We run robotics workshops in schools and libraries and build our own demonstration machines. We need a six-legged, servo-driven walking robot in the shape of an ant, with a camera in its head, for presenters to walk among the audience.

1. Volume: about 20 a year, built in our own workshop. It is a cheap product, and cost matters more than polish.
2. It must read as an ant from across a room, with distinct head, thorax and abdomen and six like legs. The head and abdomen are to be smooth and green, our colour.
3. At rest it must fit our carrying case, inside 460 mm long, 400 mm wide and 130 mm high.
4. Mass: no more than 600 g, ready to walk.
5. It walks on dry, level indoor floors at 20 mm/s or more, and covers half a metre without a pause. The presenter then talks while the camera keeps running.
6. It must step over a mat edge or cable 10 mm high.
7. It carries our camera board: 21 by 17.8 mm, 15.5 mm deep to the lens front, lens centre 13 mm from the USB end. The board has two rows of seven solder pads and takes 0.35 A at 5 V. Its USB socket must stay free inside the head.
8. It runs from a two-cell, 7.4 V lithium pack, which comes out for our balance chargers. One charge must last half an hour of demonstration.
9. One switch, reached without opening the robot, cuts all drives. When power goes, the robot must settle on parts meant for it, not on its head, abdomen or wiring.
10. One leg with its drives must come off with hand tools while the other five stay on.
11. It travels in a van that reaches 50 °C in summer. The pack travels separately.

The designer's answer:

## What the numbers ask

At an estimated 530 g the robot weighs 5.2 N. Standing on six feet, each foot carries 0.87 N. On five it is 1.04 N on average, and I take 1.5 N for the worst foot, as the weight lies aft of the middle hips. Small servos give little torque for long, so the lift drives decide most of the layout.

## Drives, legs and gait

| Choice | Option | Result |
|---|---|---|
| Axes per leg | Three, 18 servos | Six more servos at 9.2 g add 55 g. Brackets over 2.5 g each then pass 600 g |
| | **Two, 12 servos** | 530 g; swing and lift are enough to walk |
| Servo size | 20 g class | Adds about 130 g: 660 g |
| | **9 g class** | 0.245 N m stall, 0.08 N m continuous |
| Lift | Leg fixed to the servo | Foot 134 mm out from the lift axis: 0.20 N m at 1.5 N |
| | **Four-bar linkage** | Heel moves 97 mm per radian: 0.15 N m at 1.5 N |
| Gait | Tripod | The middle foot takes half the weight: 2.6 N × 97 mm = 0.25 N m, which is stall |
| | **Wave, one foot at a time** | Five feet carry |

A shorter direct leg would match the linkage's torque, but its foot would stand 37 mm nearer the body, with a narrower stance and a shorter stride.

## The linkage

The lift axis lies 14 mm outside the swing axis. A 75 mm yoke rises from it to the top pivot, where the leg hangs in a fork. A 68.5 mm rod joins the leg, 39 mm from that pivot, to a fixed lug on the hip carrier. One servo thus moves yoke and leg together. From 27 to 14 degrees of lean the heel rises 21 mm.

At stall the foot pushes 0.245 / 0.097 = 2.5 N. The leg is thinnest at the ankle, 3.4 by 3.6 mm: 2.5 N × 27 mm / 6.9 mm³ = 10 MPa. A stalled swing servo pushes 0.245 / 0.148 = 1.7 N sideways and bends the leg harder, at the fork: 1.7 × 150 / 12.6 = 20 MPa. Both are under half of the 45 MPa or so at which PETG yields.

The pivots of leg and rod turn on brass sleeves. The locknuts clamp the sleeves, not the part that turns on them, so the links stay free.

## Heat sets the walking time

With a fifth added for friction and acceleration, the worst lift servo peaks at 0.17 N m, under stall. Its mean over the gait is about 0.12 N m rms, an estimate still to be tested, and that is over the continuous 0.08. So the robot walks for at most 24 s in any minute, then lies down for 36 s with its drives off: 0.12 × √0.4 = 0.076 N m rms. That is only 5 % under 0.08, on an estimate, so it doesn't yet show that the servos stay cool. Their heat must be measured over repeated minutes, and the rest lengthened if they run hot. The limit goes by time; nothing senses the servos' heat.

A swing servo must at worst drag a gripping foot: 0.5 × 1.5 N × 148 mm = 0.11 N m. That too is under stall and over the continuous value, so the same rest covers it: 0.11 × √0.4 = 0.07 N m.

## Hips that spare the servo shafts

A foot load of 1.5 N, 148 mm from the swing axis, would bend the servo's output shaft. Each carrier therefore also turns on a 3 mm steel pin below, in line with the shaft. Over the 27 mm between pin and shaft bearing, the pin takes 1.5 × 148 / 27 = 8 N. It enters the carrier by 3.2 mm, and 0.8 mm of end play takes up the scatter of servo, horn and prints.

On the lift axis the horn's hub sits in an eye of the yoke's rear strut. The front strut runs on a shoulder screw in the carrier, so the yoke is held at both ends of its axis.

## Two plates on three pillars

The horns screw to a 3 mm top plate; the pins stand in a 4 mm lower plate. Three pillars join the two. Distances between two prints can scatter by about 0.5 mm, which three round sockets with 0.4 mm of play would not take. The middle socket is round and locates the plate. The end ones are 1 mm longer than wide and only keep it straight.

## Head, abdomen and a place to lie

Both shells part at a seam. The head's seam runs through the lens hole, so the camera cradle is open when the jaw is off. The abdomen holds pack, board and switch. A rubber band holds its lid, so the pack comes out without tools.

Without power the robot sinks onto a steel stud in the nose and the lower plate's tail. The stud stands 2.3 mm below the plate. The abdomen's underside lies 6.9 mm above the plate's, its band 5.6 mm.

## Power and leads

The camera board has 14 pads; twelve servo signals, power, ground and a reading of the pack's voltage would take 15. A 72 by 52 mm board in the abdomen therefore carries a servo driver on a two-wire bus, a 7.5 A fuse, a thermal protector and a 5 V, 5 A converter for each side. Six stalled servos take 6 × 0.7 = 4.2 A; the camera brings the right side to 4.55 A.

The servo leads run aft and meet in one bundle, tied at the abdomen's mouth so that no pull reaches the plugs. The longest needs 236 of its 250 mm. The rear swing leads are also tied to pegs under the tail.

## Pieces and how they are made

At 20 robots a year no mould pays, even for links that come six to a robot. PLA would creep in a van at 50 °C; PETG does not soften there.

| Piece | Material, process | What the process asks |
|---|---|---|
| Top and lower plate | PETG, filament | Flat on the bed; pin holes drilled |
| Carriers, 3 + 3 | PETG, filament, upright | A 45 degree slope under the lug |
| Yokes, 6 | PETG, filament, on edge | One tapering edge level, beads along the struts |
| Legs 3 + 3, rods 6 | PETG, filament, flat and solid | One flat face; pivots drilled or reamed |
| Camera clamp, battery tray | PETG, filament, flat | Features on one side |
| Skull, jaw, abdomen tub and lid | PA12, sintered, coated green | No supports shut inside; 1.4 to 1.5 mm walls |
| Nose skid | PA12, sintered | Hollow on both faces |
| Driver board | FR4 | Two rows of servo headers |

Servos, horns, screws, sleeves, dowels, pack, switch, thermal protector and connectors are bought.

## Assembly and repair

1. Fit the head and the abdomen tub to the top plate.
2. Build each leg as a unit, with its servos centred first.
3. Bring each unit up under the top plate and drive two horn screws from above.
4. Push on the lower plate and drive its three screws, the middle one first.
5. Fit the board, plug in the leads, tie them, then add tray, pack and lid.

To change a leg, remove lid, pack, tray and bundle tie, unplug two leads, take off the lower plate, cut the peg tie if it is a rear leg, and undo two horn screws. The other five legs stay on their horns.

## Check against the brief

| Need | Verdict |
|---|---|
| 1 Volume, cost | Suits 20 a year without tooling; not costed, so parts and hours must be priced before release |
| 2 Ant shape, smooth, green | Met |
| 3 Case 460 × 400 × 130 | Met: 413 with the waist straight, 351 over square legs, 108 lying down |
| 4 600 g | Met by estimate, 530 g; to be weighed |
| 5 20 mm/s, half a metre | About 60 mm a stride in 2.4 s is 25 mm/s, and ten strides make 0.6 m; to be tested, as the rear feet scrub sideways by 148 × (cos 12° − cos 34°) = 22 mm a stride. The camera runs on through the rest |
| 6 10 mm step | Stud 11.7 mm above the floor, foot lift 21 mm; to be tested under load, as one degree of sag in the servos uses up the stud's 1.7 mm. The program must then stand the robot higher |
| 7 Camera board | Met; a 13 mm gap at the USB socket, for a plug at most 12.35 mm wide |
| 8 Half an hour | 12.5 W × 0.4 + 1.75 W, at 90 % efficiency, is 7.5 W from a 7.4 Wh pack: nearly an hour; to be tested |
| 9 Switch, settling | Switch met, sunk under the tail; settling to be tested, as friction in the servos' gears may let the legs sink unevenly: a dead servo must turn back at less than 0.87 N × 97 mm = 0.08 N m |
| 10 One leg off | Met, though the tray must come out |
| 11 50 °C | Softening met: PETG softens near 80 °C. Whether screws keep their grip in it isn't shown; a built robot must be kept at 50 °C and its screws checked |

Weak spots I accept:

- The 36 s rest is the price of 9 g servos.
- A leg can rock about 2 mm at the toe: 0.03 mm of play over the leg's 3.2 mm and again over the fork's 7.8 mm, times 154.
- Neighbouring legs can touch near the ends of their swing, so the gait must keep them apart.
- While lying down with its legs raised, the robot may tip on a slope of 3 to 4 degrees. To be tested.

Two I do not accept. A side knock of 4 N at the toe takes the leg past its limit where it leaves the fork: 4 × 150 / 12.6 = 48 MPa. This is still open: the leg's tongue must be made thicker, and the fork wider to suit, before release.

The other is heat: with all servos stalled in 45 °C air, the converters may pass their 150 °C limit, in a closed shell with a lithium pack. A thermal protector between the two converters therefore opens the pack's feed at 70 °C, give or take 5. The right converter, at 4.55 A × 5 V = 22.8 W and 90 % efficiency, loses 2.5 W. I take 20 °C per watt from board to chip, so the chip is then at 75 + 50 = 125 °C. The other 25 °C are for the protector's lag and its distance from the chip, to be tested in such a stall before release. Walking loses only 0.75 W on average. The camera stops with the drives, and when the protector closes again, the program leaves the drives off until the presenter starts them.

design.py (build123d, millimetres) builds the pieces and their assembly, and ends with product, the parts list, where each made piece names the folder of its shop programs. Its other words: bodies: what moves as one, the first standing still; joins: how the copies of a body hold; joints: a tree, each at 0 in the pose drawn; holds_by: the pair that keeps a setting, or hand, or load; stops: copies that meet at the end of a range; loops: pins that close a linkage; cables: drawn only; order: each copy with the way it comes from, and how far; show: about six seconds of the product at work; in_place: wound, tied or threaded where it sits; yearly: how many are made in a year; spec: the ratings, loads, sizes and flows of such a product; drives: what moves each axis; balances: it walks, flies, swims or balances. Part 1 of 2:

FILE: design.py
"""A printed hexapod with twelve micro servos and a camera in its head."""
import functools
import math
from collections import namedtuple

from build123d import *


LEFT, RIGHT = -1, 1
UP = (Align.CENTER, Align.CENTER, Align.MIN)
DOWN = (Align.CENTER, Align.CENTER, Align.MAX)

# Holes and play
PLAY = 0.3  # between links that turn on each other, and round a bought part in a sintered shell
FIT = 0.2  # round a bought part in a filament pocket
LEAD_IN = 0.4
PIN_D, PIN_L, STOP_D, STOP_L = 3, 6, 4, 10  # ISO 2338 dowels: to locate, and to stop
HIP_PIN_L, LID_PIN_L, LID_PIN_PROUD = 8, 12, 8
PIN_DRILL, PIN_SLIP, SLIP_DEPTH = 3.1, 3.2, 3.5  # drilled for a glued dowel or an M3 pivot, and for the dowels of a cover
STOP_DRILL, STOP_SLIP = 4.1, 4.5
SMALL_PILOT, SMALL_CLEAR = 1.6, 2.2  # 2 mm screws
LARGE_PILOT, LARGE_CLEAR = 2.3, 3.2  # 2.9 mm screws
M3_CLEAR, M4_CLEAR = 3.4, 4.5
M3_FLATS, M4_FLATS, NUT_TRAP = 5.5, 7, 3.4  # ISO 10511 locknuts, and the depth of their pockets
WASHER_T = 0.5  # ISO 7089 M3
SEAM_W, SEAM_DEEP = 0.8, 0.4  # the groove along the seams of head and abdomen

# 9 g micro servo, SG90 size: z along the shaft from the case's bottom, the lead at the +x end
SERVO_W, SERVO_H, SERVO_NEAR, SERVO_FAR = 12, 22.5, 6, 16.5
TAB_Z, TAB_T, TAB_OUT, TAB_HOLE = 16, 2.5, 4.75, 2.75
SERVO_BOSS_Z, SERVO_LEAD_Z = 26.5, 4
CASE_SCREW_D, CASE_SCREW_IN, CASE_SCREW_SUNK = 2, 1.8, 0.6  # the heads of the four screws in the corners of the bottom cap
SPLINE_D, SPLINE_ROOT, SPLINE_TEETH, SPLINE_Z = 4.8, 4.4, 21, 29.3
HORN_HUB_D, HORN_Z, HORN_ARM_Z, HORN_TOP, HORN_L = 7, 27, 29.1, 30.6, 14
HORN_SCREWS, HORN_ROOT_W, HORN_TIP_W = (6.5, 11.7), 6, 4
TAB_HOLES = (SERVO_NEAR + TAB_HOLE, -SERVO_FAR - TAB_HOLE)

# Carrier: x aft and "out" from the swing axis, heights from its underside
CARRIER_FLOOR, CARRIER_WALL, OUTER_WALL, EAR_T, EAR_R = 4, 1.6, 2, 3.2, 4.5
CARRIER_H = CARRIER_FLOOR + TAB_Z
CARRIER_FRONT, CARRIER_REAR, OUTER_REAR = -21.5, 11, 3.5
POCKET = SERVO_W / 2 + FIT
LIFT_OUT, LIFT_H = 2 * POCKET + CARRIER_WALL, 23
CARRIER_IN, CARRIER_OUT = -POCKET - CARRIER_WALL, LIFT_OUT + POCKET + OUTER_WALL
LIFT_SERVO_X = CARRIER_FRONT + EAR_T + PLAY
INSERT_D, INSERT_L = 3, 3
JOURNAL_L, JOURNAL_HEAD_D, JOURNAL_HEAD_H = 2, 5, 1.5  # the yoke turns on a 3 mm shoulder screw in a heat-set insert, under its sunk head
LUG_OUT, LUG_H, LUG_R = 28, 16.5, 4.2
VENT_D, VENT_LOW, VENT_HIGH, VENT_PITCH, VENT_FIRST = 3.2, 6.5, 14, 3.6, -16.6
LEAD_SLOT_END, LEAD_SLOT_TOP = 2.4, 9.2

# Yoke: lengths from the lift axis
YOKE_L, YOKE_TAIL, YOKE_KINK, YOKE_NECK, FORK_ROOT = 75, 11, 17, 54, 63
YOKE_DEEP, FORK_DEEP, FORK_W = 11, 7.6, 7.8
STRUT_T, STRUT_BOSS_D, STRUT_BOSS_H = 2.2, 4.6, 2.2
EYE_DRILL = HORN_HUB_D + FIT  # the rear strut's eye is a closed ring round the horn's hub
ARCH_SPRING, ARCH_RISE, ARCH_T = 14.2, 10, 1.4
YOKE_FRONT, YOKE_REAR = CARRIER_FRONT - PLAY - STRUT_T, LIFT_SERVO_X + HORN_ARM_Z
YOKE_W, LEG_PLANE = YOKE_REAR - YOKE_FRONT, (YOKE_REAR + YOKE_FRONT) / 2
YOKE_TAPER = math.degrees(math.asin((YOKE_DEEP - FORK_DEEP) / 2 / YOKE_L))

# Leg and rod: x from the top pivot through the rod pin
LEG_T, TONGUE_T, TONGUE_L, TONGUE_R = 3.6, 3.2, 9, 3.7
LEG_PIN, LEG_BOSS_D, LEG_BOSS_H = 39, 6, 1
LEG_REAR = LEG_PLANE + TONGUE_T / 2
KNEE = (77, -1)
HEEL, HEEL_R, TOE, TOE_R = (146, -16.3), 4, (154, -8.3), 1  # the toe is turned up, and the foot walks on its heel
LEG_BACK = [[(0, TONGUE_R), (16, TONGUE_R)], [(LEG_PIN, 5.2), (74, 3)], [(81, -0.6)], [(97, -5.8), (111, -14)],
            [(124, -15.3), (136, -15.2)], [(137, -14.4), (145, -12.6)], [(147, -8.2), (152.4, -6.6)], [TOE]]
LEG_BELLY = [[TOE, HEEL, (139, -18.3), (138, -19)], [(124, -18.8), (111, -17.4)], [(110, -18)],
             [(94, -13), (80, -5.4)], [(76, -3.2), (75, -3.6)], [(LEG_PIN, -5.4), (12, -TONGUE_R)], [(0, -TONGUE_R)]]
ROD_L, ROD_W, ROD_T, ROD_EYE_R = 68.5, 4, 3, 4.2
FORK_SCREW_L, ROD_SCREW_L, PIVOT_HEAD_D, PIVOT_HEAD_H = 12, 14, 6, 1.3
SLEEVE_D, SLEEVE_BORE, SLEEVE_L, SLEEVE_RUN = 4, 3.1, 3.5, 4.1  # the rod's eyes turn on brass sleeves, clamped on steel washers
FORK_SLEEVE_L, FORK_DRILL, FORK_REAM = 8, 3.8, 4.03  # a sleeve runs through both cheeks and the leg, and alone takes the nut's pull

# Thorax. The robot stands on its heels, crouched, with the belly clear of the floor.
PLATE_T, BELLY_T, BELLY_Z = 3, 4, 7.4
END_PLAY = 0.8  # under each carrier, for the scatter of servo, horn and prints, 0.6 either way
CARRIER_Z = BELLY_Z + BELLY_T + END_PLAY
DECK_Z = CARRIER_Z + CARRIER_FLOOR + HORN_TOP + PLATE_T  # the top plate's upper face
HIP_PITCH, HIP_Y, LOBE_R, WAIST_HALF, WAIST_R = 50, 18.5, 13, 13, 12
NOSE_X, NOSE_A, NOSE_B, TAIL_R = -75, 23, 14.5, 8.6
BELLY_X, BELLY_B = 84, 17.5
SKID_X, SKID_R, SKID_SEAT_R, SKID_PROUD = -92, 11.5, 9.5, 0.6
SKID_T, STUD_L, STUD_HEAD_D, STUD_HEAD_H = 1.4, 4, 5.2, 1.8
NEST_H, NEST_WALL = 1.2, 1.2
LEAD_HOLE_X, LEAD_HOLE_D, SHAFT_HOLE_D = -37, 13, 5
NECK_X, WAIST_X = -85, 77
NECK_PIN, NECK_PROUD, WAIST_PIN, WAIST_PROUD, WAIST_TURN, TAIL_PAD = -8.5, 1.8, -12, 2.5, 15, 2
STOPS = [(NECK_X + NECK_PIN, STOP_L - NECK_PROUD), (WAIST_X + WAIST_PIN, STOP_L - WAIST_PROUD)]  # each pin's place and depth in the top plate
PILLARS, PILLAR_D, PILLAR_SUNK, PILLAR_PILOT, PILLAR_SCREW_L = (-71, 22, WAIST_X + WAIST_PIN), 7, 1.2, 2.6, 12
PILLAR_SLOT = 1  # the middle pillar locates the lower plate; the end pillars' sockets and screw holes are this much longer than wide
ANCHOR_X, ANCHOR_Y, ANCHOR_Z, ANCHOR_W, ANCHOR_BARB = 71, 10, -13, 4, 0.8  # where each rear swing lead is tied to a peg under the tail

# Head: from the neck screw on the top plate. Each lobe: centre, half axes, nose-down pitch, toe-in
CRANIUM = ((-53, 0, 16), (48, 44, 31), 14, 0)
JAW = ((-75, 0, 1), (44.5, 36, 19.5), 5, 0)
EYES = [((-64, 28 * side, 25), (29, 12.5, 11), 8, 5 * side) for side in (LEFT, RIGHT)]
EYE_BLEND = 8
HEAD_WALL, NECK_TAB_T, NECK_TAB = 1.4, 3, (-12, 24.5, 12.5)
LENS_Z, LENS_HOLE_D, SEAM_X, SEAM_TILT = 21.5, 11, -96.5, 46
SEAM = Location(Plane((SEAM_X, 0, LENS_Z))) * Rot(0, SEAM_TILT, 0)
HEAD_SCREW, HEAD_PIN, HEAD_BOSS_Y, HEAD_BOSS_D, HEAD_BOSS_H, JAW_SEAT = 32, 24, 26.5, 9, 10, 3
HEAD_LEAD_Z, NECK_SHELF = -7, 24
XIAO_L, XIAO_W, XIAO_T, XIAO_X, XIAO_Z, XIAO_STACK, XIAO_LENS = 21, 17.8, 1.2, -76, 8.5, 9, 15.5
XIAO_ROW, XIAO_PITCH = 7.62, 2.54  # its two rows of seven pads
CRADLE_WALL, CRADLE_AIR, CRADLE_SCREW, CRADLE_BOSS_H, CLAMP_T = 2, 3, 7.5, 10, 2
CRADLE_GRIP, SOLDER_ROOM, USB_ROOM = 1.5, 1.7, 13  # held at its ends, the board has its pads free; a USB-C plug is 12.35 wide at most
TIE_X, TIE_Y, TIE_W, TIE_T, TIE_NECK = 16, 6.5, 2.5, 1, 5.4
ANTENNA, ANTENNA_Z, COAX_X, COAX_Z = (12, 20, 0.4), 26, -82, 30.5

# Abdomen: x from the waist screw, z from the seam
ABDOMEN_X, ABDOMEN_R, ABDOMEN_FORE, ABDOMEN_AFT = 63, 44.5, 54, 69  # the widest place, and the half axes before and behind it
ABDOMEN_WALL, WAIST_TAB_T, WAIST_TAB = 1.5, 4, (6, 23, 14)
GROOVES, GROOVE_R, TAIL_RIB_X, TAIL_RIB_R = (35, 60, 81, 102), 0.55, 116, 1
ABDOMEN_FLAT = 39.5  # the underside is flat, and stays above the lower plate
BAND_X, BAND_W, BAND_T, MOUTH_R = 82, 3, 1.3, 15
BAY_X, BOARD_Z, NOSE_DECK, WEB_T, BOSS_D = 66, -20, 21, 1.5, 7
BUNDLE_X, BUNDLE_W, BUNDLE_H = 18, 15, 4.8  # where the leads are tied to the nose deck
BOARD_L, BOARD_W, BOARD_T, BOARD_R, BOARD_HOLE_X, BOARD_HOLE_Y = 72, 52, 1.6, 3, 29, 22
BOARD_HOLES = [(a * BOARD_HOLE_X, b * BOARD_HOLE_Y) for a in (-1, 1) for b in (-1, 1)]
SHELL_PINS = [(34, -32), (95, 33)]
BATTERY, BATTERY_X, BATTERY_ROOM = (70, 35, 13), 58.5, 0.5
TRAY_Z, TRAY_FLOOR, TRAY_WALL, TRAY_H, TRAY_EAR_T, POST_D = 6, 1.2, 1.6, 7, 3, 5.5
TRAY_HOLES = [(x, side * 30.5) for x in (-12, 18) for side in (LEFT, RIGHT)]  # from the pack's middle
STRAP_X, STRAP_W, STRAP_T, BALANCE_PLUG = 3, 12, 1.2, (7.8, 9.8, 4.2)
SWITCH_X, SWITCH_Z, SWITCH_CUT, SWITCH_PANEL = 122, -10, (19.5, 13.2), 1.6  # sunk under the tail
SWITCH_LUG_Y, SWITCH_ARCH_Z = 3.5, 2  # its two solder lugs, and the height from which their wires arch over to the plug

# Connectors on the board: the socket's size and height, the height with its plug, its poles and their holes
Connector = namedtuple("Connector", "width length height mated poles pitch hole")
XT30, JST_VH = Connector(5.2, 10.2, 10.7, 17, 2, 5, 2.7), Connector(7, 7.9, 9.4, 16.5, 2, 3.96, 1.7)
JST_XH, JR = Connector(5.8, 14.9, 7, 9.8, 5, 2.5, 0.95), Connector(2.54, 7.62, 2.5, 16.5, 3, 2.54, 1)
PROTECTOR, PROTECTOR_PLACE = Connector(8, 20, 4, 4, 2, 17, 1.7), (10, 0)  # soldered flat between the two converters; it has no plug
SHROUD, SOCKET_FLOOR, TAIL_L = 0.7, 2, 3
HEADER_X, HEADER_Y, HEADER_STEP = -21, 20, 4
HEADERS = [(HEADER_X + k * HEADER_STEP, side * HEADER_Y) for side in (LEFT, RIGHT) for k in range(6)]
HEAD_SOCKET, BATTERY_SOCKET, SWITCH_SOCKET = (-31.5, 0), (31.5, -12), (30.5, 12)
# The head lead is flat and uncrossed. From pole 1, on the right: each core's net, and its row and pad on the camera board, counted from the USB end
HEAD_POLES = {"VCAM": (RIGHT, 0), "GND": (RIGHT, 1), "SCL": (LEFT, 5), "SDA": (LEFT, 4), "PACK": (LEFT, 0)}  # 5V, GND, D5, D4, A0

# Neighbouring legs share room at the ends of their swing: the gait keeps them apart.
Hip = namedtuple("Hip", "name x side swing reach")
HIPS = [Hip("left front", -HIP_PITCH, LEFT, -10, (-32, 8)), Hip("left middle", 0, LEFT, 5, (-22, 22)),
        Hip("left rear", HIP_PITCH, LEFT, 19, (-35, 35)), Hip("right front", -HIP_PITCH, RIGHT, -32, (-32, 8)),
        Hip("right middle", 0, RIGHT, -11, (-22, 22)), Hip("right rear", HIP_PITCH, RIGHT, -35, (-35, 35))]
LEAN, LEAN_RANGE, WAIST_SET = 23, (9, 45), -13
HIP_POINTS = [(hip.x, hip.side * HIP_Y) for hip in HIPS]


def polar(start, length, angle):
    return (start[0] + length * math.cos(math.radians(angle)), start[1] + length * math.sin(math.radians(angle)))


def heading(start, end):
    return math.degrees(math.atan2(end[1] - start[1], end[0] - start[0]))


# The four-bar linkage in the leg's plane, as (out, height)
LIFT_AXIS, LUG_AXIS = (LIFT_OUT, LIFT_H), (LUG_OUT, LUG_H)
YOKE_ANGLE = 90 - LEAN
TOP_AXIS = polar(LIFT_AXIS, YOKE_L, YOKE_ANGLE)
DIAGONAL = math.dist(TOP_AXIS, LUG_AXIS)
LEG_ANGLE = heading(TOP_AXIS, LUG_AXIS) + math.degrees(math.acos((LEG_PIN**2 + DIAGONAL**2 - ROD_L**2) / (2 * LEG_PIN * DIAGONAL)))
ROD_AXIS = polar(TOP_AXIS, LEG_PIN, LEG_ANGLE)
ROD_ANGLE = heading(LUG_AXIS, ROD_AXIS)


def bore(plane, d, depth, lead_in=LEAD_IN):
    """A hole into the face at plane, with a chamfered mouth."""
    with BuildPart(plane, mode=Mode.PRIVATE) as tool:
        Cylinder(d / 2, depth, align=DOWN)
        Cone(d / 2, d / 2 + lead_in, lead_in, align=DOWN)
    return tool.part


def drill(at, out, d, depth, lead_in=LEAD_IN):
    """That hole with its mouth at a point, facing out."""
    return bore(Plane(at, z_dir=out), d, depth, lead_in)


def pillar_slot(at, out, d, depth, lead_in=LEAD_IN):
    """That hole drawn out along the body."""
    mouth = Plane(at, x_dir=(1, 0, 0), z_dir=out)
    with BuildPart(mode=Mode.PRIVATE) as tool:
        with BuildSketch(mouth):
            SlotCenterToCenter(PILLAR_SLOT, d)
        extrude(amount=-depth)
        with BuildSketch(mouth):
            SlotCenterToCenter(PILLAR_SLOT, d + 2 * lead_in)
        extrude(amount=-lead_in, taper=45)
    return tool.part


def lobed_outline():
    """The thorax: a spine with a round lobe at each hip."""
    with BuildSketch(mode=Mode.PRIVATE) as outline:
        Rectangle(2 * HIP_PITCH, 2 * WAIST_HALF)
        with Locations(HIP_POINTS):
            Circle(LOBE_R)
        fillet([v for v in outline.vertices() if abs(abs(v.Y) - WAIST_HALF) < 0.01 and abs(v.X) < HIP_PITCH], WAIST_R)
    return outline.sketch


def horn_outline():
    with BuildSketch(mode=Mode.PRIVATE) as outline:
        Polygon((0, -HORN_ROOT_W / 2), (HORN_L, -HORN_TIP_W / 2), (HORN_L, HORN_TIP_W / 2), (0, HORN_ROOT_W / 2), align=None)
        Circle(HORN_HUB_D / 2)
        with Locations((HORN_L, 0)):
            Circle(HORN_TIP_W / 2)
    return outline.sketch


def make_top_plate():
    drop = DECK_Z - BELLY_Z - BELLY_T + PILLAR_SUNK
    with BuildPart() as plate:
        with BuildSketch():
            add(lobed_outline())
            with Locations((NOSE_X, 0)):
                Ellipse(NOSE_A, NOSE_B)
            with Locations((-HIP_PITCH, 0)):
                Rectangle(2 * LOBE_R, 2 * WAIST_HALF)
            root = polar((HIP_PITCH, HIP_Y), LOBE_R, -20)
            tip = polar((WAIST_X, 0), TAIL_R, 75)
            Polygon((HIP_PITCH, -root[1]), (root[0], -root[1]), (tip[0], -tip[1]), tip, root, (HIP_PITCH, root[1]), align=None)
            with Locations((WAIST_X, 0)):
                Circle(TAIL_R)
        extrude(amount=-PLATE_T)
        with BuildSketch(Plane.XY.offset(-PLATE_T)):  # a pad keeps the abdomen from sagging
            with Locations((WAIST_X + WAIST_PIN / 2, 0)):
                SlotCenterToCenter(abs(WAIST_PIN), 2 * TAIL_R - 1)
        extrude(amount=-TAIL_PAD)
        with Locations((NECK_X + NECK_PIN, 0, 0)):  # the neck pin's boss
            Cylinder(STOP_D, STOP_L - NECK_PROUD + 2.2, align=DOWN)
        for x, seat, flats in ((NECK_X, PLATE_T, M3_FLATS), (WAIST_X, PLATE_T + TAIL_PAD, M4_FLATS)):  # pockets keep the locknuts from turning
            with BuildSketch(Plane.XY.offset(-seat)), Locations((x, 0)):
                Circle(flats / 2 + 2.6)
                RegularPolygon(flats / 2 + FIT / 2, 6, major_radius=False, mode=Mode.SUBTRACT)
            extrude(amount=-NUT_TRAP)
        with BuildSketch(mode=Mode.PRIVATE) as nest:  # a rim locates and clocks each swing horn
            offset(horn_outline(), FIT + NEST_WALL)
            add(offset(horn_outline(), FIT, mode=Mode.PRIVATE), mode=Mode.SUBTRACT)
        with BuildSketch(Plane.XY.offset(-PLATE_T)):
            with Locations([Location((hip.x, hip.side * HIP_Y), -90 * hip.side) for hip in HIPS]):
                add(nest.sketch)
        extrude(amount=-NEST_H)
        with Locations([(x, 0, -PLATE_T) for x in PILLARS]):
            Cylinder(PILLAR_D / 2, drop - PLATE_T, align=DOWN)
            Cone(PILLAR_D / 2, PILLAR_D / 2 + 1, 1, align=DOWN)
        chamfer(plate.edges().group_by(Axis.Z)[0], 0.3)
        for y in (ANCHOR_Y, ANCHOR_W - ANCHOR_Y):  # the two pegs, barbed so that their ties stay on
            with BuildSketch(Plane.XZ.offset(-y)):
                stem, neck = ANCHOR_W / 2, ANCHOR_Z - TIE_W
                flank = [(stem, -PLATE_T), (stem, neck), (stem + ANCHOR_BARB, neck - ANCHOR_BARB), (stem, neck - 2 * ANCHOR_BARB)]
                Polygon(*[(ANCHOR_X - x, z) for x, z in flank], *[(ANCHOR_X + x, z) for x, z in reversed(flank)], align=None)
            extrude(amount=ANCHOR_W, dir=(0, -1, 0))
        for x in PILLARS:
            add(drill((x, 0, -drop), (0, 0, -1), PILLAR_PILOT, PILLAR_SCREW_L - 1), mode=Mode.SUBTRACT)
        with Locations(HIP_POINTS):
            Hole(SHAFT_HOLE_D / 2)
        with Locations([(hip.x, hip.side * (HIP_Y - r)) for hip in HIPS for r in HORN_SCREWS]):
            Hole(SMALL_CLEAR / 2)
        add(drill((LEAD_HOLE_X, 0, 0), (0, 0, 1), LEAD_HOLE_D, PLATE_T), mode=Mode.SUBTRACT)
        with Locations((NECK_X, 0)):
            Hole(M3_CLEAR / 2)
        with Locations((WAIST_X, 0)):
            Hole(M4_CLEAR / 2)
        for x, depth in STOPS:
            add(drill((x, 0, 0), (0, 0, 1), STOP_DRILL, depth), mode=Mode.SUBTRACT)
    return plate.part


def make_lower_plate():
    with BuildPart() as plate:
        with BuildSketch():
            add(lobed_outline())
            Rectangle(2 * BELLY_X, 2 * WAIST_HALF)
            with Locations((-BELLY_X, 0), (BELLY_X, 0)):
                Ellipse(NOSE_A, BELLY_B)
            with Locations((-HIP_PITCH / 2, 0)):
                SlotOverall(30, 12, mode=Mode.SUBTRACT)
        extrude(amount=BELLY_T)
        add(drill((SKID_X, 0, BELLY_T), (0, 0, 1), 2 * (SKID_SEAT_R + PLAY), BELLY_T), mode=Mode.SUBTRACT)
        for x, y in HIP_POINTS:
            add(drill((x, y, BELLY_T), (0, 0, 1), PIN_DRILL, BELLY_T), mode=Mode.SUBTRACT)
        for x, opening in zip(PILLARS, (pillar_slot, drill, pillar_slot)):  # a socket for each pillar, and a countersink that keeps the belly smooth
            add(opening((x, 0, BELLY_T), (0, 0, 1), PILLAR_D + 2 * FIT, PILLAR_SUNK), mode=Mode.SUBTRACT)
            add(opening((x, 0, 0), (0, 0, -1), LARGE_CLEAR, BELLY_T, 1.4), mode=Mode.SUBTRACT)
    return plate.part


def make_nose_skid():
    """A dished plug in the belly's nose, on whose steel stud the robot lies down. The lower plate's underside is z = 0."""
    top = BELLY_T + SKID_PROUD
    with BuildPart() as skid:
        with BuildSketch(Plane.XZ):
            Polygon((0, -SKID_T), (SKID_R - 2, -SKID_T), (SKID_R, -0.8), (SKID_R, 0), (SKID_SEAT_R, 0), (SKID_SEAT_R, top), (7.6, top),
                    (7.6, top - 0.6), (5, top - 1.1), (5, top - 1.5), (0, top - 1.5), align=None)
        revolve(axis=Axis.Z)
        add(drill((0, 0, -SKID_T), (0, 0, -1), STUD_HEAD_D + 2 * PLAY, STUD_HEAD_H / 2, 0.1), mode=Mode.SUBTRACT)
        Hole(PIN_SLIP / 2)
    return skid.part


def make_carrier(side):
    """Holds the swing servo upright in its inner pocket, which is open toward the body, and the lift servo on end in its outer one."""
    tab_x, seat_h = LIFT_SERVO_X + TAB_Z, LIFT_H - SERVO_FAR - FIT / 2
    with BuildPart() as carrier:
        with BuildSketch() as plan:
            Polygon((CARRIER_FRONT, CARRIER_IN), (CARRIER_REAR, CARRIER_IN), (CARRIER_REAR, -CARRIER_IN), (OUTER_REAR, -CARRIER_IN),
                    (OUTER_REAR, CARRIER_OUT), (CARRIER_FRONT, CARRIER_OUT), align=None)
            chamfer([v for v in plan.vertices() if v.Y < 0], 2)
        extrude(amount=CARRIER_H)
        with BuildSketch(Plane.XY.offset(CARRIER_FLOOR - 2 * FIT)):  # the swing servo sits on its tabs, clear of the floor
            with Locations(((SERVO_NEAR - SERVO_FAR) / 2, POCKET)):
                Rectangle(SERVO_NEAR + SERVO_FAR + 2 * FIT, POCKET - CARRIER_IN, align=(Align.CENTER, Align.MAX))
        extrude(amount=CARRIER_H, mode=Mode.SUBTRACT)
        with BuildSketch(Plane.XY.offset(CARRIER_WALL)):
            with Locations((CARRIER_FRONT + EAR_T, LIFT_OUT)):
                Rectangle(30, 2 * POCKET, align=(Align.MIN, Align.CENTER))
        extrude(amount=CARRIER_H, mode=Mode.SUBTRACT)
        mouth = [e for e in carrier.edges().filter_by(Axis.Z) if abs(e.center().Y - CARRIER_IN) < 0.01 and e.length < CARRIER_H - 1]
        chamfer(mouth, LEAD_IN)
        with BuildSketch(Plane.YZ.offset(SERVO_NEAR)):  # the servo's lead slides in with it, under the seat of the rear tab
            Polygon((LEAD_SLOT_END, CARRIER_FLOOR - 2 * FIT), (LEAD_SLOT_END, LEAD_SLOT_TOP), (-POCKET, LEAD_SLOT_TOP + LEAD_SLOT_END + POCKET),
                    (-POCKET, CARRIER_H), (CARRIER_IN, CARRIER_H), (CARRIER_IN, CARRIER_FLOOR - 2 * FIT), align=None)
        extrude(amount=CARRIER_REAR - SERVO_NEAR, mode=Mode.SUBTRACT)
        with Locations((tab_x, LIFT_OUT, 0)):  # the seat for the lift servo's lower tab
            Box(10, 2 * POCKET, CARRIER_WALL, align=(Align.MIN, Align.CENTER, Align.MIN), mode=Mode.SUBTRACT)
            Box(8, 6, seat_h, align=(Align.MAX, Align.CENTER, Align.MIN))
        with BuildSketch(Plane.YZ.offset(CARRIER_FRONT)):  # the ear for the yoke's pivot
            with Locations(LIFT_AXIS):
                Circle(EAR_R)
                Rectangle(2 * EAR_R, LIFT_H - CARRIER_H, align=(Align.CENTER, Align.MAX))
        extrude(amount=EAR_T)
        with BuildSketch(Plane.YZ.offset(LEG_REAR)):  # the lug for the rod
            chin = polar(LUG_AXIS, LUG_R, -45)
            with Locations(LUG_AXIS):
                Circle(LUG_R)
            Polygon((CARRIER_OUT, chin[1] - chin[0] + CARRIER_OUT), chin, (LUG_OUT, LUG_H + LUG_R), (CARRIER_OUT, CARRIER_H), align=None)
        extrude(amount=-LEG_T)
        add(drill((LEG_REAR - LEG_T, *LUG_AXIS), (-1, 0, 0), PIN_DRILL, LEG_T), mode=Mode.SUBTRACT)
        add(drill((CARRIER_FRONT, *LIFT_AXIS), (-1, 0, 0), INSERT_D, EAR_T, 0.2), mode=Mode.SUBTRACT)
        add(drill((0, 0, 0), (0, 0, -1), PIN_DRILL, CARRIER_FLOOR, 0.5), mode=Mode.SUBTRACT)
        add(drill((tab_x, LIFT_OUT, LIFT_H + TAB_HOLES[1]), (1, 0, 0), SMALL_PILOT, 8, 0.2), mode=Mode.SUBTRACT)
        with Locations([(x, 0, CARRIER_H) for x in TAB_HOLES]):
            Hole(SMALL_PILOT / 2, 6.4)
        with BuildSketch(Plane.XZ.offset(-CARRIER_OUT)):
            with Locations([(VENT_FIRST + k * VENT_PITCH, VENT_HIGH if k == 1 else VENT_LOW) for k in range(3)]):
                Circle(VENT_D / 2)
        extrude(amount=OUTER_WALL, mode=Mode.SUBTRACT)
        with BuildSketch(Plane.YZ.offset(CARRIER_FRONT)):
            with Locations([(k * VENT_PITCH, h) for k in (-1, 1) for h in (VENT_LOW, VENT_HIGH)] + [(LIFT_OUT, VENT_LOW)]):
                Circle(VENT_D / 2)
        extrude(amount=5, mode=Mode.SUBTRACT)
        if side == LEFT:
            mirror(about=Plane.XZ, mode=Mode.REPLACE)
    return carrier.part


def make_carrier_left():
    return make_carrier(LEFT)


def make_carrier_right():
    return make_carrier(RIGHT)


def make_yoke():
    """Two struts, an arch over the servo and a fork, tilted so that one of its tapering edges lies level."""
    half, inner, end = YOKE_W / 2, YOKE_W / 2 - STRUT_T, YOKE_L + FORK_DEEP / 2 + 0.3
    deep = lambda x: YOKE_DEEP / 2 - x * math.tan(math.radians(YOKE_TAPER))
    with BuildPart(mode=Mode.PRIVATE) as frame:
        with BuildSketch() as face:
            Polygon((-YOKE_TAIL, -half), (YOKE_KINK, -half), (YOKE_NECK, -FORK_W / 2), (end, -FORK_W / 2),
                    (end, FORK_W / 2), (YOKE_NECK, FORK_W / 2), (YOKE_KINK, half), (0, half), (0, inner), (YOKE_KINK - 0.4, inner),
                    (YOKE_NECK - 1, 1.8), (YOKE_NECK - 1, -1.8), (YOKE_KINK - 0.4, -inner), (-YOKE_TAIL, -inner), align=None)
            with BuildLine():
                outside = EllipticalCenterArc((ARCH_SPRING, 0), ARCH_RISE + ARCH_T, inner + ARCH_T, start_angle=-90, arc_size=180)
                inside = EllipticalCenterArc((ARCH_SPRING, 0), ARCH_RISE, inner - 0.1, start_angle=-90, arc_size=180)
                Line(outside @ 0, inside @ 0)
                Line(outside @ 1, inside @ 1)
            make_face()
            with Locations((FORK_ROOT, 0)):
                Rectangle(20, TONGUE_T + 2 * FIT, align=(Align.MIN, Align.CENTER), mode=Mode.SUBTRACT)
        extrude(amount=YOKE_DEEP, both=True)
        with BuildSketch(Plane.XZ) as edge:
            Polygon((-YOKE_TAIL, -deep(-YOKE_TAIL)), (end, -deep(end)), (end, deep(end)), (-YOKE_TAIL, deep(-YOKE_TAIL)), align=None)
            chamfer(edge.vertices().group_by(Axis.X)[-1], 1.2)
        extrude(amount=YOKE_W, both=True, mode=Mode.INTERSECT)
        with BuildSketch(Plane.XZ.offset(-half)) as eye:  # the horn strut's end clears the swing servo
            Rectangle(YOKE_DEEP / 2, YOKE_DEEP, align=(Align.MAX, Align.CENTER))
            chamfer(eye.vertices().group_by(Axis.X)[0], 2.4)
        extrude(amount=STRUT_T)
        add(drill((0, half, 0), (0, 1, 0), EYE_DRILL, STRUT_T, 0.3), mode=Mode.SUBTRACT)
        with Locations(Plane((HORN_SCREWS[1], inner, 0), z_dir=(0, -1, 0))):  # the boss for the horn's outer screw
            Cone(STRUT_BOSS_D / 2 + STRUT_BOSS_H, STRUT_BOSS_D / 2, STRUT_BOSS_H, align=UP)
        add(drill((HORN_SCREWS[1], half, 0), (0, 1, 0), SMALL_PILOT, STRUT_T + STRUT_BOSS_H, 0.2), mode=Mode.SUBTRACT)
        add(drill((0, -half, 0), (0, -1, 0), JOURNAL_HEAD_D + 2 * FIT, STRUT_T + 2 * PLAY - JOURNAL_L, 0.2), mode=Mode.SUBTRACT)
        add(drill((0, -inner, 0), (0, 1, 0), PIN_DRILL, STRUT_T, 0.1), mode=Mode.SUBTRACT)
        add(drill((YOKE_L, -FORK_W / 2, 0), (0, -1, 0), FORK_REAM, FORK_W, 0.3), mode=Mode.SUBTRACT)
    with BuildPart() as yoke:
        add(frame.part, rotation=(0, YOKE_TAPER, 0))
    return yoke.part


def make_leg(side):
    """Thigh, shin and foot as one rigid lever. Its rear face is z = 0."""
    with BuildPart() as leg:
        with BuildSketch() as outline:
            with BuildLine():
                for runs in (LEG_BACK, LEG_BELLY):
                    Polyline(runs[0])
                    for before, run in zip(runs, runs[1:]):
                        swells = len(run) == 2 and math.dist(before[-1], run[0]) > 4
                        (ThreePointArc if swells else Polyline)(before[-1], *run)
                ThreePointArc((0, -TONGUE_R), (-TONGUE_R, 0), (0, TONGUE_R))
            make_face()
            for corner, radius in ((TOE, TOE_R), (HEEL, HEEL_R)):
                fillet(outline.vertices().sort_by_distance(corner)[0], radius)
        extrude(amount=LEG_T, dir=(0, 0, 1))
        with Locations((0, 0, TONGUE_T)):
            Box(2 * TONGUE_L, 10, LEG_T, align=UP, mode=Mode.SUBTRACT)
        with Locations((LEG_PIN, 0, LEG_T)):
            Cylinder(LEG_BOSS_D / 2, LEG_BOSS_H, align=UP)
        with BuildSketch(Plane.XY.offset(LEG_T)):  # the dimple at the knee
            with Locations(KNEE):
                Ellipse(2.8, 1, rotation=-25)
        extrude(amount=-0.4, mode=Mode.SUBTRACT)
        add(drill((0, 0, TONGUE_T), (0, 0, 1), FORK_REAM, TONGUE_T, 0.2), mode=Mode.SUBTRACT)
        add(drill((LEG_PIN, 0, LEG_T + LEG_BOSS_H), (0, 0, 1), PIN_DRILL, LEG_T + LEG_BOSS_H, 0.3), mode=Mode.SUBTRACT)
        if side == RIGHT:
            mirror(about=Plane.XZ, mode=Mode.REPLACE)
    return leg.part


def make_leg_left():
    return make_leg(LEFT)


def make_leg_right():
    return make_leg(RIGHT)


def make_rod():
    with BuildPart() as rod:
        with BuildSketch() as outline:
            Rectangle(ROD_L, ROD_W, align=(Align.MIN, Align.CENTER))
            with Locations((0, 0), (ROD_L, 0)):
                Circle(ROD_EYE_R)
            fillet([v for v in outline.vertices() if abs(abs(v.Y) - ROD_W / 2) < 0.01], 5)
        extrude(amount=ROD_T)
        for x in (0, ROD_L):
            add(drill((x, 0, ROD_T), (0, 0, 1), SLEEVE_RUN, ROD_T, 0.3), mode=Mode.SUBTRACT)
    return rod.part


@functools.cache
def head_body(wall):
    """Cranium, jaw and eyes as one solid, that much under size; outside, the eyes blend into the brow."""
    with BuildPart(mode=Mode.PRIVATE) as head:
        for centre, half_axes, pitch, toe_in in (CRANIUM, JAW, *EYES):
            with BuildPart(mode=Mode.PRIVATE) as lobe:
                Sphere(1, rotation=(0, 90, 90))
                scale(by=tuple(size - wall for size in half_axes))
            with Locations(Pos(centre) * Rot(0, 0, toe_in) * Rot(0, -pitch, 0)):
                add(lobe.part)
        if not wall:
            fillet([e for e in head.edges() if e.is_closed and (e @ 0.5).Z > LENS_Z], EYE_BLEND)
    return head.part


CRADLE_BACK = XIAO_X + CRADLE_AIR + CRADLE_WALL
CRADLE_W = XIAO_W + 2 * (SOLDER_ROOM + CRADLE_WALL)


@functools.cache
def head_shell():
    """The whole head before it is parted at the seam, with its bosses, camera cradle and neck tab."""
    seam = Plane(SEAM)
    with BuildPart(mode=Mode.PRIVATE) as fittings:
        with BuildSketch(seam.offset(HEAD_BOSS_H)):
            for side in (LEFT, RIGHT):
                with Locations(((HEAD_SCREW + HEAD_PIN) / 2, side * HEAD_BOSS_Y)):
                    SlotCenterToCenter(HEAD_SCREW - HEAD_PIN, HEAD_BOSS_D)
                with Locations(((HEAD_SCREW + HEAD_PIN) / 2, side * (HEAD_BOSS_Y + 10))):
                    Rectangle(5, 20)
        extrude(amount=-40)
        with Locations((CRADLE_BACK, 0, XIAO_Z)):  # the cradle: a channel, with a slotted bridge for the camera board's upper end
            Box(CRADLE_BACK - XIAO_X, CRADLE_W, 50, align=(Align.MAX, Align.CENTER, Align.MIN))
        with Locations((CRADLE_BACK - CRADLE_WALL, 0, XIAO_Z)):
            Box(CRADLE_AIR, CRADLE_W - 2 * CRADLE_WALL, 50, align=(Align.MAX, Align.CENTER, Align.MIN), mode=Mode.SUBTRACT)
        with Locations((CRADLE_BACK, 0, XIAO_Z + XIAO_L - CRADLE_GRIP)):
            Box(CRADLE_BACK - XIAO_X + XIAO_T + CRADLE_WALL, CRADLE_W, CRADLE_GRIP + CRADLE_WALL, align=(Align.MAX, Align.CENTER, Align.MIN))
        with Locations((XIAO_X - XIAO_T, 0, XIAO_Z)):  # room for the antenna's plug
            Box(CRADLE_WALL, USB_ROOM, 50, align=(Align.MAX, Align.CENTER, Align.MIN), mode=Mode.SUBTRACT)
        for y in (CRADLE_W / 2, CRADLE_WALL - CRADLE_W / 2):  # its cheeks run forward to the brow
            with BuildSketch(Plane.XZ.offset(-y)):
                heel = (SEAM_X + (LENS_Z - XIAO_Z) / math.tan(math.radians(SEAM_TILT)), XIAO_Z)
                Polygon((XIAO_X, XIAO_Z), (XIAO_X, XIAO_Z + 50), polar(heel, 35, 180 - SEAM_TILT), heel, align=None)
            extrude(amount=CRADLE_WALL, dir=(0, -1, 0))
        add(drill((COAX_X, CRADLE_W / 2, COAX_Z), (0, 1, 0), 3, CRADLE_WALL), mode=Mode.SUBTRACT)  # for the antenna's lead
        with Locations((XIAO_X + CRADLE_SCREW, 0, XIAO_Z)):
            Cylinder(3, CRADLE_BOSS_H, align=UP)
        Box(NECK_SHELF, 100, NECK_TAB_T, align=(Align.MAX, Align.CENTER, Align.MIN))  # the neck tab runs on inside as a shelf
        with Locations((XIAO_X - XIAO_T / 2, 0, XIAO_Z)):
            Box(XIAO_T + 2 * PLAY, XIAO_W + 2 * PLAY, XIAO_L + PLAY, align=UP, mode=Mode.SUBTRACT)
        add(drill((XIAO_X + CRADLE_SCREW, 0, XIAO_Z), (0, 0, -1), SMALL_PILOT, 8, 0.3), mode=Mode.SUBTRACT)
    with BuildPart(mode=Mode.PRIVATE) as room:
        add(head_body(HEAD_WALL))
        add(fittings.part, mode=Mode.SUBTRACT)
    with BuildPart(mode=Mode.PRIVATE) as groove:
        with Locations(SEAM):
            Box(200, 200, SEAM_W)
        add(head_body(SEAM_DEEP), mode=Mode.SUBTRACT)
    with BuildPart(mode=Mode.PRIVATE) as shell:
        add(head_body(0))
        add(groove.part, mode=Mode.SUBTRACT)
        with BuildSketch():
            with Locations((NECK_TAB[0], 0)):
                Ellipse(*NECK_TAB[1:])
        extrude(amount=NECK_TAB_T)
        with BuildSketch(Plane.XZ):  # a web from the tab to the back of the head
            Polygon((-20, NECK_TAB_T), (-11.5, NECK_TAB_T), (-9, 14), align=None)
        extrude(amount=5, both=True)
        add(room.part, mode=Mode.SUBTRACT)
        with Locations(Plane.YZ.offset(XIAO_X - XIAO_STACK).location * Pos(0, LENS_Z)):
            Cylinder(LENS_HOLE_D / 2, 30, align=DOWN, mode=Mode.SUBTRACT)
        with Locations((-30, 0, HEAD_LEAD_Z)):  # the slot for the lead and its plug
            Box(18, 12, 6, mode=Mode.SUBTRACT)
        with Locations((0, 0, NECK_TAB_T)):
            Hole(M3_CLEAR / 2, NECK_TAB_T)
        add(drill((NECK_PIN, 0, 0), (0, 0, -1), STOP_SLIP, NECK_PROUD + 2 * FIT), mode=Mode.SUBTRACT)
    return shell.part


def make_skull():
    """The upper head shell. The seam is z = 0."""
    with BuildPart() as skull:
        with Locations(SEAM.inverse()):
            add(head_shell())
        split(bisect_by=Plane.XY, keep=Keep.TOP)
        for side in (LEFT, RIGHT):
            add(drill((HEAD_SCREW, side * HEAD_BOSS_Y, 0), (0, 0, -1), LARGE_PILOT, HEAD_BOSS_H), mode=Mode.SUBTRACT)
            add(drill((HEAD_PIN, side * HEAD_BOSS_Y, 0), (0, 0, -1), PIN_DRILL, PIN_L / 2), mode=Mode.SUBTRACT)
    return skull.part


def make_jaw():
    """The lower head shell. The seam is z = 0."""
    with BuildPart() as jaw:
        with Locations(SEAM.inverse()):
            add(head_shell())
        split(bisect_by=Plane.XY, keep=Keep.BOTTOM)
        for side in (LEFT, RIGHT):
            add(drill((HEAD_SCREW, side * HEAD_BOSS_Y, 0), (0, 0, 1), LARGE_CLEAR, JAW_SEAT), mode=Mode.SUBTRACT)
            add(drill((HEAD_PIN, side * HEAD_BOSS_Y, 0), (0, 0, 1), PIN_SLIP, SLIP_DEPTH), mode=Mode.SUBTRACT)
            with Locations((HEAD_SCREW, side * HEAD_BOSS_Y, -JAW_SEAT)):
                Cylinder(3, 30, align=DOWN, mode=Mode.SUBTRACT)
    return jaw.part


def make_camera_clamp():
    """Holds the camera board by its two lower corners and leaves its USB socket free; the head lead is tied to its tail."""
    front, back = -XIAO_T - CRADLE_WALL, CRADLE_SCREW + 3.5
    with BuildPart() as clamp:
        with BuildSketch() as outline:
            with Locations((front, 0)):
                Rectangle(back - front, CRADLE_W, align=(Align.MIN, Align.CENTER))
            chamfer(outline.vertices().group_by(Axis.X)[-1], 5)
            with Locations((TIE_X + TIE_W / 2 + PLAY, TIE_Y)):
                Rectangle(TIE_X, TIE_NECK, align=(Align.MAX, Align.CENTER))
                Rectangle(2, TIE_NECK + 2 * TIE_T, align=(Align.MIN, Align.CENTER))
            with Locations((CRADLE_SCREW, 0)):
                Circle(SMALL_CLEAR / 2, mode=Mode.SUBTRACT)
        extrude(amount=CLAMP_T)
        with BuildSketch(Plane.XY.offset(CLAMP_T)):  # two keys behind the cradle keep it from turning
            with Locations([(CRADLE_BACK - XIAO_X + PLAY, side * 5.5) for side in (LEFT, RIGHT)]):
                Rectangle(2, 3.5, align=(Align.MIN, Align.CENTER))
        extrude(amount=2)
        with BuildSketch(Plane.XY.offset(CLAMP_T)), Locations((-XIAO_T / 2, 0)):
            Rectangle(XIAO_T + 2 * (PLAY + 1.2), XIAO_W + 2 * (SOLDER_ROOM - PLAY))
            Rectangle(XIAO_T + 2 * PLAY, XIAO_W + 2 * FIT, mode=Mode.SUBTRACT)
        extrude(amount=CRADLE_GRIP)
        with Locations((CRADLE_AIR, 0)):
            Box(10, USB_ROOM, 10, align=(Align.MAX, Align.CENTER, Align.MIN), mode=Mode.SUBTRACT)
    return clamp.part


def girth(x):
    """The abdomen's radius at x."""
    return ABDOMEN_R * math.sqrt(1 - ((x - ABDOMEN_X) / (ABDOMEN_FORE if x < ABDOMEN_X else ABDOMEN_AFT)) ** 2)


def egg_outline(depth):
    """The abdomen's section on one side of its axis, that much under its skin."""
    with BuildSketch(mode=Mode.PRIVATE) as outline:
        with BuildLine():
            aft = EllipticalCenterArc((ABDOMEN_X, 0), ABDOMEN_AFT - depth, ABDOMEN_R - depth, start_angle=0, arc_size=90)
            fore = EllipticalCenterArc((ABDOMEN_X, 0), ABDOMEN_FORE - depth, ABDOMEN_R - depth, start_angle=90, arc_size=90)
            Line(fore @ 1, aft @ 0)
        make_face()
    return outline.sketch


def abdomen_half(depth, up):
    """The egg above (up 1) or below (-1) the seam, that much under its skin; the skin has the rings and the seam's groove."""
    with BuildPart(mode=Mode.PRIVATE) as half:
        with BuildSketch():
            add(egg_outline(depth))
            if not depth:
                with Locations([(x, girth(x)) for x in GROOVES]):
                    Circle(GROOVE_R, mode=Mode.SUBTRACT)
                with Locations((TAIL_RIB_X, girth(TAIL_RIB_X))):
                    Circle(TAIL_RIB_R)
        revolve(axis=Axis((0, 0, 0), (up, 0, 0)), revolution_arc=180)
        if up < 0:
            split(bisect_by=Plane.XY.offset(depth - ABDOMEN_FLAT), keep=Keep.TOP)
        if not depth:
            with BuildSketch():
                with Locations((NOSE_DECK, 0)):
                    Rectangle(2 * ABDOMEN_AFT, 3 * ABDOMEN_R, align=(Align.MIN, Align.CENTER))
                add(egg_outline(SEAM_DEEP), mode=Mode.SUBTRACT)
                mirror(egg_outline(SEAM_DEEP), Plane.XZ, mode=Mode.SUBTRACT)
            extrude(amount=SEAM_W / 2, both=True, mode=Mode.SUBTRACT)
    return half.part


def wall_bosses(places, d):
    """Bosses that run out to the abdomen's nearer flank."""
    with BuildSketch(mode=Mode.PRIVATE) as bosses:
        with Locations([(x, y + math.copysign(8, y)) for x, y in places]):
            SlotCenterToCenter(16, d, rotation=90)
    return bosses.sketch


def make_abdomen_lid():
    with BuildPart(mode=Mode.PRIVATE) as room:
        add(abdomen_half(ABDOMEN_WALL, 1))
        extrude(wall_bosses(SHELL_PINS, BOSS_D), amount=LID_PIN_PROUD + 2, mode=Mode.SUBTRACT)
    with BuildPart() as lid:
        add(abdomen_half(0, 1))
        add(room.part, mode=Mode.SUBTRACT)
        with BuildSketch(Plane.YZ):
            Circle(MOUTH_R)
        extrude(amount=25, mode=Mode.SUBTRACT)
        for x, y in SHELL_PINS:
            add(drill((x, y, 0), (0, 0, -1), PIN_SLIP, LID_PIN_PROUD + 0.5), mode=Mode.SUBTRACT)
    return lid.part

def make_abdomen_tub():
    """The lower shell with the waist tab."""
    panel = Plane((SWITCH_X, 0, SWITCH_Z), x_dir=(0, 1, 0), z_dir=(1, 0, 0))
    posts, pin_depth = [(BATTERY_X + x, y) for x, y in TRAY_HOLES], LID_PIN_L - LID_PIN_PROUD
    with BuildPart(mode=Mode.PRIVATE) as fittings:
        with Locations([(BAY_X + x, y, BOARD_Z) for x, y in BOARD_HOLES]):
            Cylinder(BOSS_D / 2, 25, align=DOWN)
        extrude(wall_bosses(SHELL_PINS, BOSS_D), amount=-pin_depth - 2)
        extrude(wall_bosses(posts, POST_D), amount=-3)
        extrude(wall_bosses(posts, WEB_T), amount=-ABDOMEN_R)
        Box(NOSE_DECK, 100, WAIST_TAB_T, align=(Align.MIN, Align.CENTER, Align.MAX))  # a deck and a keel carry the waist tab
        Box(NOSE_DECK, WEB_T, 50, align=(Align.MIN, Align.CENTER, Align.MAX))
        with Locations((BUNDLE_X, 0, -WAIST_TAB_T)):  # the way of the leads' tie
            Box(TIE_W + 2 * PLAY, WEB_T, 2 * TIE_T, align=DOWN, mode=Mode.SUBTRACT)
        with Locations([(BUNDLE_X, side * BUNDLE_W / 2 + side * TIE_T, 0) for side in (LEFT, RIGHT)]):
            Box(TIE_W + 2 * PLAY, 2 * TIE_T, WAIST_TAB_T, align=DOWN, mode=Mode.SUBTRACT)
        with Locations((SWITCH_X - SWITCH_PANEL, 0, 0)):
            Box(20, 60, 30, align=(Align.MIN, Align.CENTER, Align.MAX))
    with BuildPart(mode=Mode.PRIVATE) as room:
        add(abdomen_half(ABDOMEN_WALL, -1))
        add(fittings.part, mode=Mode.SUBTRACT)
    with BuildPart() as tub:
        add(abdomen_half(0, -1))
        with BuildSketch():
            with Locations((WAIST_TAB[0], 0)):
                Ellipse(*WAIST_TAB[1:])
        extrude(amount=-WAIST_TAB_T)
        add(room.part, mode=Mode.SUBTRACT)
        with Locations(posts):
            Cylinder(POST_D / 2, TRAY_Z, align=UP)
        Hole(M4_CLEAR / 2, 6)
        with BuildSketch(Plane.XY.offset(-WAIST_TAB_T)):  # the stop pin's slot
            with BuildLine():
                sweep_angle = WAIST_TURN - math.degrees((STOP_SLIP - STOP_D) / 2 / abs(WAIST_PIN))
                track = CenterArc((0, 0), abs(WAIST_PIN), 180 - sweep_angle, 2 * sweep_angle)
            SlotArc(track, STOP_SLIP)
        extrude(amount=WAIST_PROUD + 0.5, mode=Mode.SUBTRACT)
        for x, y in BOARD_HOLES:
            add(drill((BAY_X + x, y, BOARD_Z), (0, 0, 1), LARGE_PILOT, 8.6), mode=Mode.SUBTRACT)
        for x, y in posts:
            add(drill((x, y, TRAY_Z), (0, 0, 1), SMALL_PILOT, TRAY_Z + 1, 0.3), mode=Mode.SUBTRACT)
        for x, y in SHELL_PINS:
            add(drill((x, y, 0), (0, 0, 1), PIN_DRILL, pin_depth), mode=Mode.SUBTRACT)
        with BuildSketch(panel):
            Rectangle(22, 16)
        extrude(amount=12, mode=Mode.SUBTRACT)
        with BuildSketch(panel):
            Rectangle(*SWITCH_CUT)
        extrude(amount=-5, mode=Mode.SUBTRACT)
    return tub.part


BED_L, BED_W = (size + 2 * BATTERY_ROOM for size in BATTERY[:2])
TRAY_W = BED_W + 2 * TRAY_WALL


def make_battery_tray():
    """A smooth bed for the pack over the driver board; its rear corners are cut away for the power plugs."""
    with BuildPart() as tray:
        Box(BED_L + 2 * TRAY_WALL, TRAY_W, TRAY_H, align=UP)
        with BuildSketch():
            with Locations([(x, y / 2) for x, y in TRAY_HOLES]):
                SlotCenterToCenter(abs(TRAY_HOLES[0][1]), 8, rotation=90)
            with Locations(TRAY_HOLES):
                Circle(SMALL_CLEAR / 2, mode=Mode.SUBTRACT)
        extrude(amount=TRAY_EAR_T)
        with Locations((0, 0, TRAY_FLOOR)):
            Box(BED_L, BED_W, TRAY_H, align=UP, mode=Mode.SUBTRACT)
        chamfer(tray.faces().sort_by(Axis.Z)[-1].inner_wires()[0].edges(), LEAD_IN)
        with Locations([(BED_L / 2, side * BED_W / 2, 0) for side in (LEFT, RIGHT)]):
            Box(8, BED_W - 10, TRAY_H, align=UP, mode=Mode.SUBTRACT)
    return tray.part


def make_driver_board():
    """Fuse, thermal protector, two 5 V converters, a PCA9685 for twelve servos and a divider for the pack's voltage."""
    with BuildPart() as board:
        with BuildSketch():
            RectangleRounded(BOARD_L, BOARD_W, BOARD_R)
            with Locations(BOARD_HOLES):
                Circle(LARGE_CLEAR / 2, mode=Mode.SUBTRACT)
            for kind, places in ((JR, HEADERS), (XT30, [BATTERY_SOCKET]), (JST_VH, [SWITCH_SOCKET]), (JST_XH, [HEAD_SOCKET]),
                                 (PROTECTOR, [PROTECTOR_PLACE])):
                with Locations(places), GridLocations(0, kind.pitch, 1, kind.poles):
                    Circle(kind.hole / 2, mode=Mode.SUBTRACT)
        extrude(amount=BOARD_T)
    return board.part


# Bought parts
def spline_outline():
    with BuildSketch(mode=Mode.PRIVATE) as spline:
        Polygon([polar((0, 0), (SPLINE_ROOT if k % 2 else SPLINE_D) / 2, 180 * k / SPLINE_TEETH) for k in range(2 * SPLINE_TEETH)], align=None)
    return spline.sketch


def make_servo_case():
    middle, length = (SERVO_NEAR - SERVO_FAR) / 2, SERVO_NEAR + SERVO_FAR
    with BuildPart() as case:
        with BuildSketch():
            with Locations((middle, 0)):
                RectangleRounded(length, SERVO_W, 0.6)
        extrude(amount=SERVO_H)
        for z in (SERVO_LEAD_Z + 1, TAB_Z - 1):  # the seams of bottom cap and gear cover
            with BuildSketch(Plane.XY.offset(z)):
                with Locations((middle, 0)):
                    Rectangle(length, SERVO_W)
                    RectangleRounded(length - 0.4, SERVO_W - 0.4, 0.4, mode=Mode.SUBTRACT)
            extrude(amount=0.3, mode=Mode.SUBTRACT)
        with BuildSketch(Plane.XY.offset(TAB_Z)):
            with Locations((middle, 0)):
                RectangleRounded(length + 2 * TAB_OUT, SERVO_W, 0.6)
            with Locations([(x, 0) for x in TAB_HOLES]):
                Circle(1.05, mode=Mode.SUBTRACT)
            with Locations([(x + math.copysign(1.5, x), 0) for x in TAB_HOLES]):
                Rectangle(3, 1.1, mode=Mode.SUBTRACT)
        extrude(amount=TAB_T)
        with BuildSketch(Plane.XY.offset(SERVO_H)):
            Circle(5.8)
            with Locations((-6, 0)):
                Circle(2.8)
            Circle(SPLINE_D / 2 + 0.05, mode=Mode.SUBTRACT)
        extrude(amount=SERVO_BOSS_Z - SERVO_H)
        with BuildSketch():  # the case screws
            with Locations((middle, 0)), GridLocations(length - 2 * CASE_SCREW_IN, SERVO_W - 2 * CASE_SCREW_IN, 2, 2):
                Circle(CASE_SCREW_D / 2 + FIT)
                Circle(CASE_SCREW_D / 2, mode=Mode.SUBTRACT)
                for turn in (0, 90):
                    Rectangle(0.6 * CASE_SCREW_D, 0.15 * CASE_SCREW_D, rotation=turn)
        extrude(amount=CASE_SCREW_SUNK, mode=Mode.SUBTRACT)
    return case.part


def make_servo_output():
    with BuildPart() as output:
        with Locations((0, 0, SERVO_H)):
            Cylinder(SPLINE_D / 2, SERVO_BOSS_Z - SERVO_H, align=UP)
        with BuildSketch(Plane.XY.offset(SERVO_BOSS_Z)):
            add(spline_outline())
        extrude(amount=SPLINE_Z - SERVO_BOSS_Z)
        with BuildSketch(Plane.XZ):
            Polygon((SPLINE_ROOT / 2 - 0.1, SPLINE_Z), (SPLINE_D / 2 + 0.1, SPLINE_Z - LEAD_IN), (SPLINE_D / 2 + 0.1, SPLINE_Z), align=None)
        revolve(axis=Axis.Z, mode=Mode.SUBTRACT)
        with Locations((0, 0, SPLINE_Z)):
            Hole(1, 6)
    return output.part


def make_horn(hole_d):
    """The single-arm horn that comes with the servo, at its place on the shaft."""
    with BuildPart() as horn:
        with BuildSketch(Plane.XY.offset(HORN_ARM_Z)):
            add(horn_outline())
            with Locations([(r, 0) for r in HORN_SCREWS]):
                Circle(hole_d / 2, mode=Mode.SUBTRACT)
            with Locations((sum(HORN_SCREWS) / 2, 0), (HORN_L + 0.3, 0)):
                Circle(0.5, mode=Mode.SUBTRACT)
        extrude(amount=HORN_TOP - HORN_ARM_Z)
        with Locations((0, 0, HORN_Z)):
            Cylinder(HORN_HUB_D / 2, HORN_TOP - HORN_Z, align=UP)
        with BuildSketch(Plane.XY.offset(HORN_Z)):
            add(spline_outline())
        extrude(amount=SPLINE_Z - HORN_Z, mode=Mode.SUBTRACT)
        Hole(SMALL_CLEAR / 2)
    return horn.part


def make_pan_screw(d, length, head_d, head_h, point=False, collar=0):
    """A pan head screw with a cross recess; point: it forms its own thread; collar: the diameter of its washer face."""
    tip = [(0, -length), (0.1 * d, -length), (d / 2, 0.8 * d - length)] if point else [(0, -length), (0.38 * d, -length), (d / 2, 0.12 * d - length)]
    rim = [(collar / 2, 0), (collar / 2, 0.4), (head_d / 2, 0.4)] if collar else [(head_d / 2, 0)]
    with BuildPart() as screw:
        with BuildSketch(Plane.XZ):
            with BuildLine():
                Polyline((0.3 * head_d, head_h), (0, head_h), *tip, (d / 2, 0), *rim, (head_d / 2, 0.45 * head_h))
                TangentArc((head_d / 2, 0.45 * head_h), (0.3 * head_d, head_h), tangent=(0, 1))
            make_face()
        revolve(axis=Axis.Z)
        with BuildSketch(Plane.XY.offset(head_h)):
            for turn in (0, 90):
                Rectangle(0.5 * head_d, 0.12 * head_d, rotation=turn)
        extrude(amount=-0.55 * head_h, mode=Mode.SUBTRACT)
    return screw.part


def make_socket_screw(d, length, head_d, head_h, key):
    with BuildPart() as screw:
        Cylinder(d / 2, length, align=DOWN)
        Cylinder(head_d / 2, head_h, align=UP)
        ends = screw.edges().filter_by(GeomType.CIRCLE).sort_by(Axis.Z)
        chamfer([ends[0], ends[-1]], d / 10)
        with BuildSketch(Plane.XY.offset(head_h)):
            RegularPolygon(key / 2, 6, major_radius=False)
        extrude(amount=-0.75 * key, mode=Mode.SUBTRACT)
    return screw.part


def make_nut(d, flats, height, with_collar=0):
    with BuildPart() as nut:
        with BuildSketch():
            RegularPolygon(flats / 2, 6, major_radius=False)
        extrude(amount=height)
        with BuildSketch(Plane.XZ):
            edge = 0.06 * flats
            Polygon((0, 0), (flats / 2, 0), (0.6 * flats, 1.3 * edge), (0.6 * flats, height - 1.3 * edge), (flats / 2, height), (0, height), align=None)
        revolve(axis=Axis.Z, mode=Mode.INTERSECT)
        if with_collar:
            with Locations((0, 0, height)):
                Cylinder(0.47 * flats, with_collar - height, align=UP)
            fillet(nut.edges().sort_by(Axis.Z)[-1], 0.1 * flats)
        Hole(d / 2)
    return nut.part


def make_washer(bore_d, outer_d, thickness):
    with BuildPart() as washer:
        Cylinder(outer_d / 2, thickness, align=UP)
        Hole(bore_d / 2)
    return washer.part


def make_dowel(d, length):
    with BuildPart() as dowel:
        Cylinder(d / 2, length, align=UP)
        chamfer(dowel.edges().filter_by(GeomType.CIRCLE), d / 10)
    return dowel.part


def make_insert():
    with BuildPart() as insert:
        Cylinder(INSERT_D / 2, INSERT_L, align=DOWN)
        Hole(1)
    return insert.part


def make_shoulder_screw():
    """Its shoulder seats on z = 0."""
    with BuildPart() as screw:
        Cylinder(PIN_D / 2, JOURNAL_L, align=UP)
        with Locations((0, 0, JOURNAL_L)):
            Cylinder(JOURNAL_HEAD_D / 2, JOURNAL_HEAD_H, align=UP)
        Cylinder(1, INSERT_L, align=DOWN)
        ends = screw.edges().filter_by(GeomType.CIRCLE).sort_by(Axis.Z)
        chamfer([ends[0], ends[-1]], 0.2)
        with BuildSketch(Plane.XY.offset(JOURNAL_L + JOURNAL_HEAD_H)):
            RegularPolygon(0.75, 6, major_radius=False)
        extrude(amount=-1.1, mode=Mode.SUBTRACT)
    return screw.part


def make_countersunk_screw(d, length):
    with BuildPart() as screw:
        with BuildSketch(Plane.XZ):
            Polygon((0, 0), (0, -length), (0.1, -length), (d / 2, 1.2 * d - length), (d / 2, -d / 2), (d, 0), align=None)
        revolve(axis=Axis.Z)
        with BuildSketch():
            for turn in (0, 90):
                Rectangle(d, d / 4, rotation=turn)
        extrude(amount=-d / 3, mode=Mode.SUBTRACT)
    return screw.part


def make_skid_stud():
    """A round-head rivet, head down."""
    with BuildPart() as stud:
        with BuildSketch(Plane.XZ):
            with BuildLine():
                Polyline((0, -STUD_HEAD_H), (0, STUD_L), (PIN_D / 2, STUD_L), (PIN_D / 2, 0), (STUD_HEAD_D / 2, 0))
                TangentArc((0, -STUD_HEAD_H), (STUD_HEAD_D / 2, 0), tangent=(1, 0))
            make_face()
        revolve(axis=Axis.Z)
    return stud.part


def make_cable_tie(width, solid, leads):
    """Round a bar that lies above z = 0 and the leads under it."""
    with BuildPart() as tie:
        with BuildSketch(Plane.YZ):
            with Locations((0, (solid - leads) / 2)):
                RectangleRounded(width + 2 * TIE_T, solid + leads + 2 * TIE_T, TIE_T)
                Rectangle(width, solid + leads, mode=Mode.SUBTRACT)
        extrude(amount=TIE_W / 2, both=True)
        with Locations((0, 0, -leads - TIE_T)):
            Box(4.5, 4.5, 3, align=DOWN)
    return tie.part


def make_battery_strap():
    """Round the tray, the pack and the balance plug that is tucked under it."""
    top = TRAY_FLOOR + BATTERY[2]
    corners = [(TRAY_W / 2, 0), (TRAY_W / 2, TRAY_H), (BATTERY[1] / 2, top), (BALANCE_PLUG[1] / 2, top + BALANCE_PLUG[2])]
    with BuildPart() as strap:
        with BuildSketch(Plane.YZ):
            inside = Polygon(*corners, *[(-y, z) for y, z in reversed(corners)], align=None)
            offset(amount=STRAP_T)
            add(inside, mode=Mode.SUBTRACT)
        extrude(amount=STRAP_W / 2, both=True)
    return strap.part
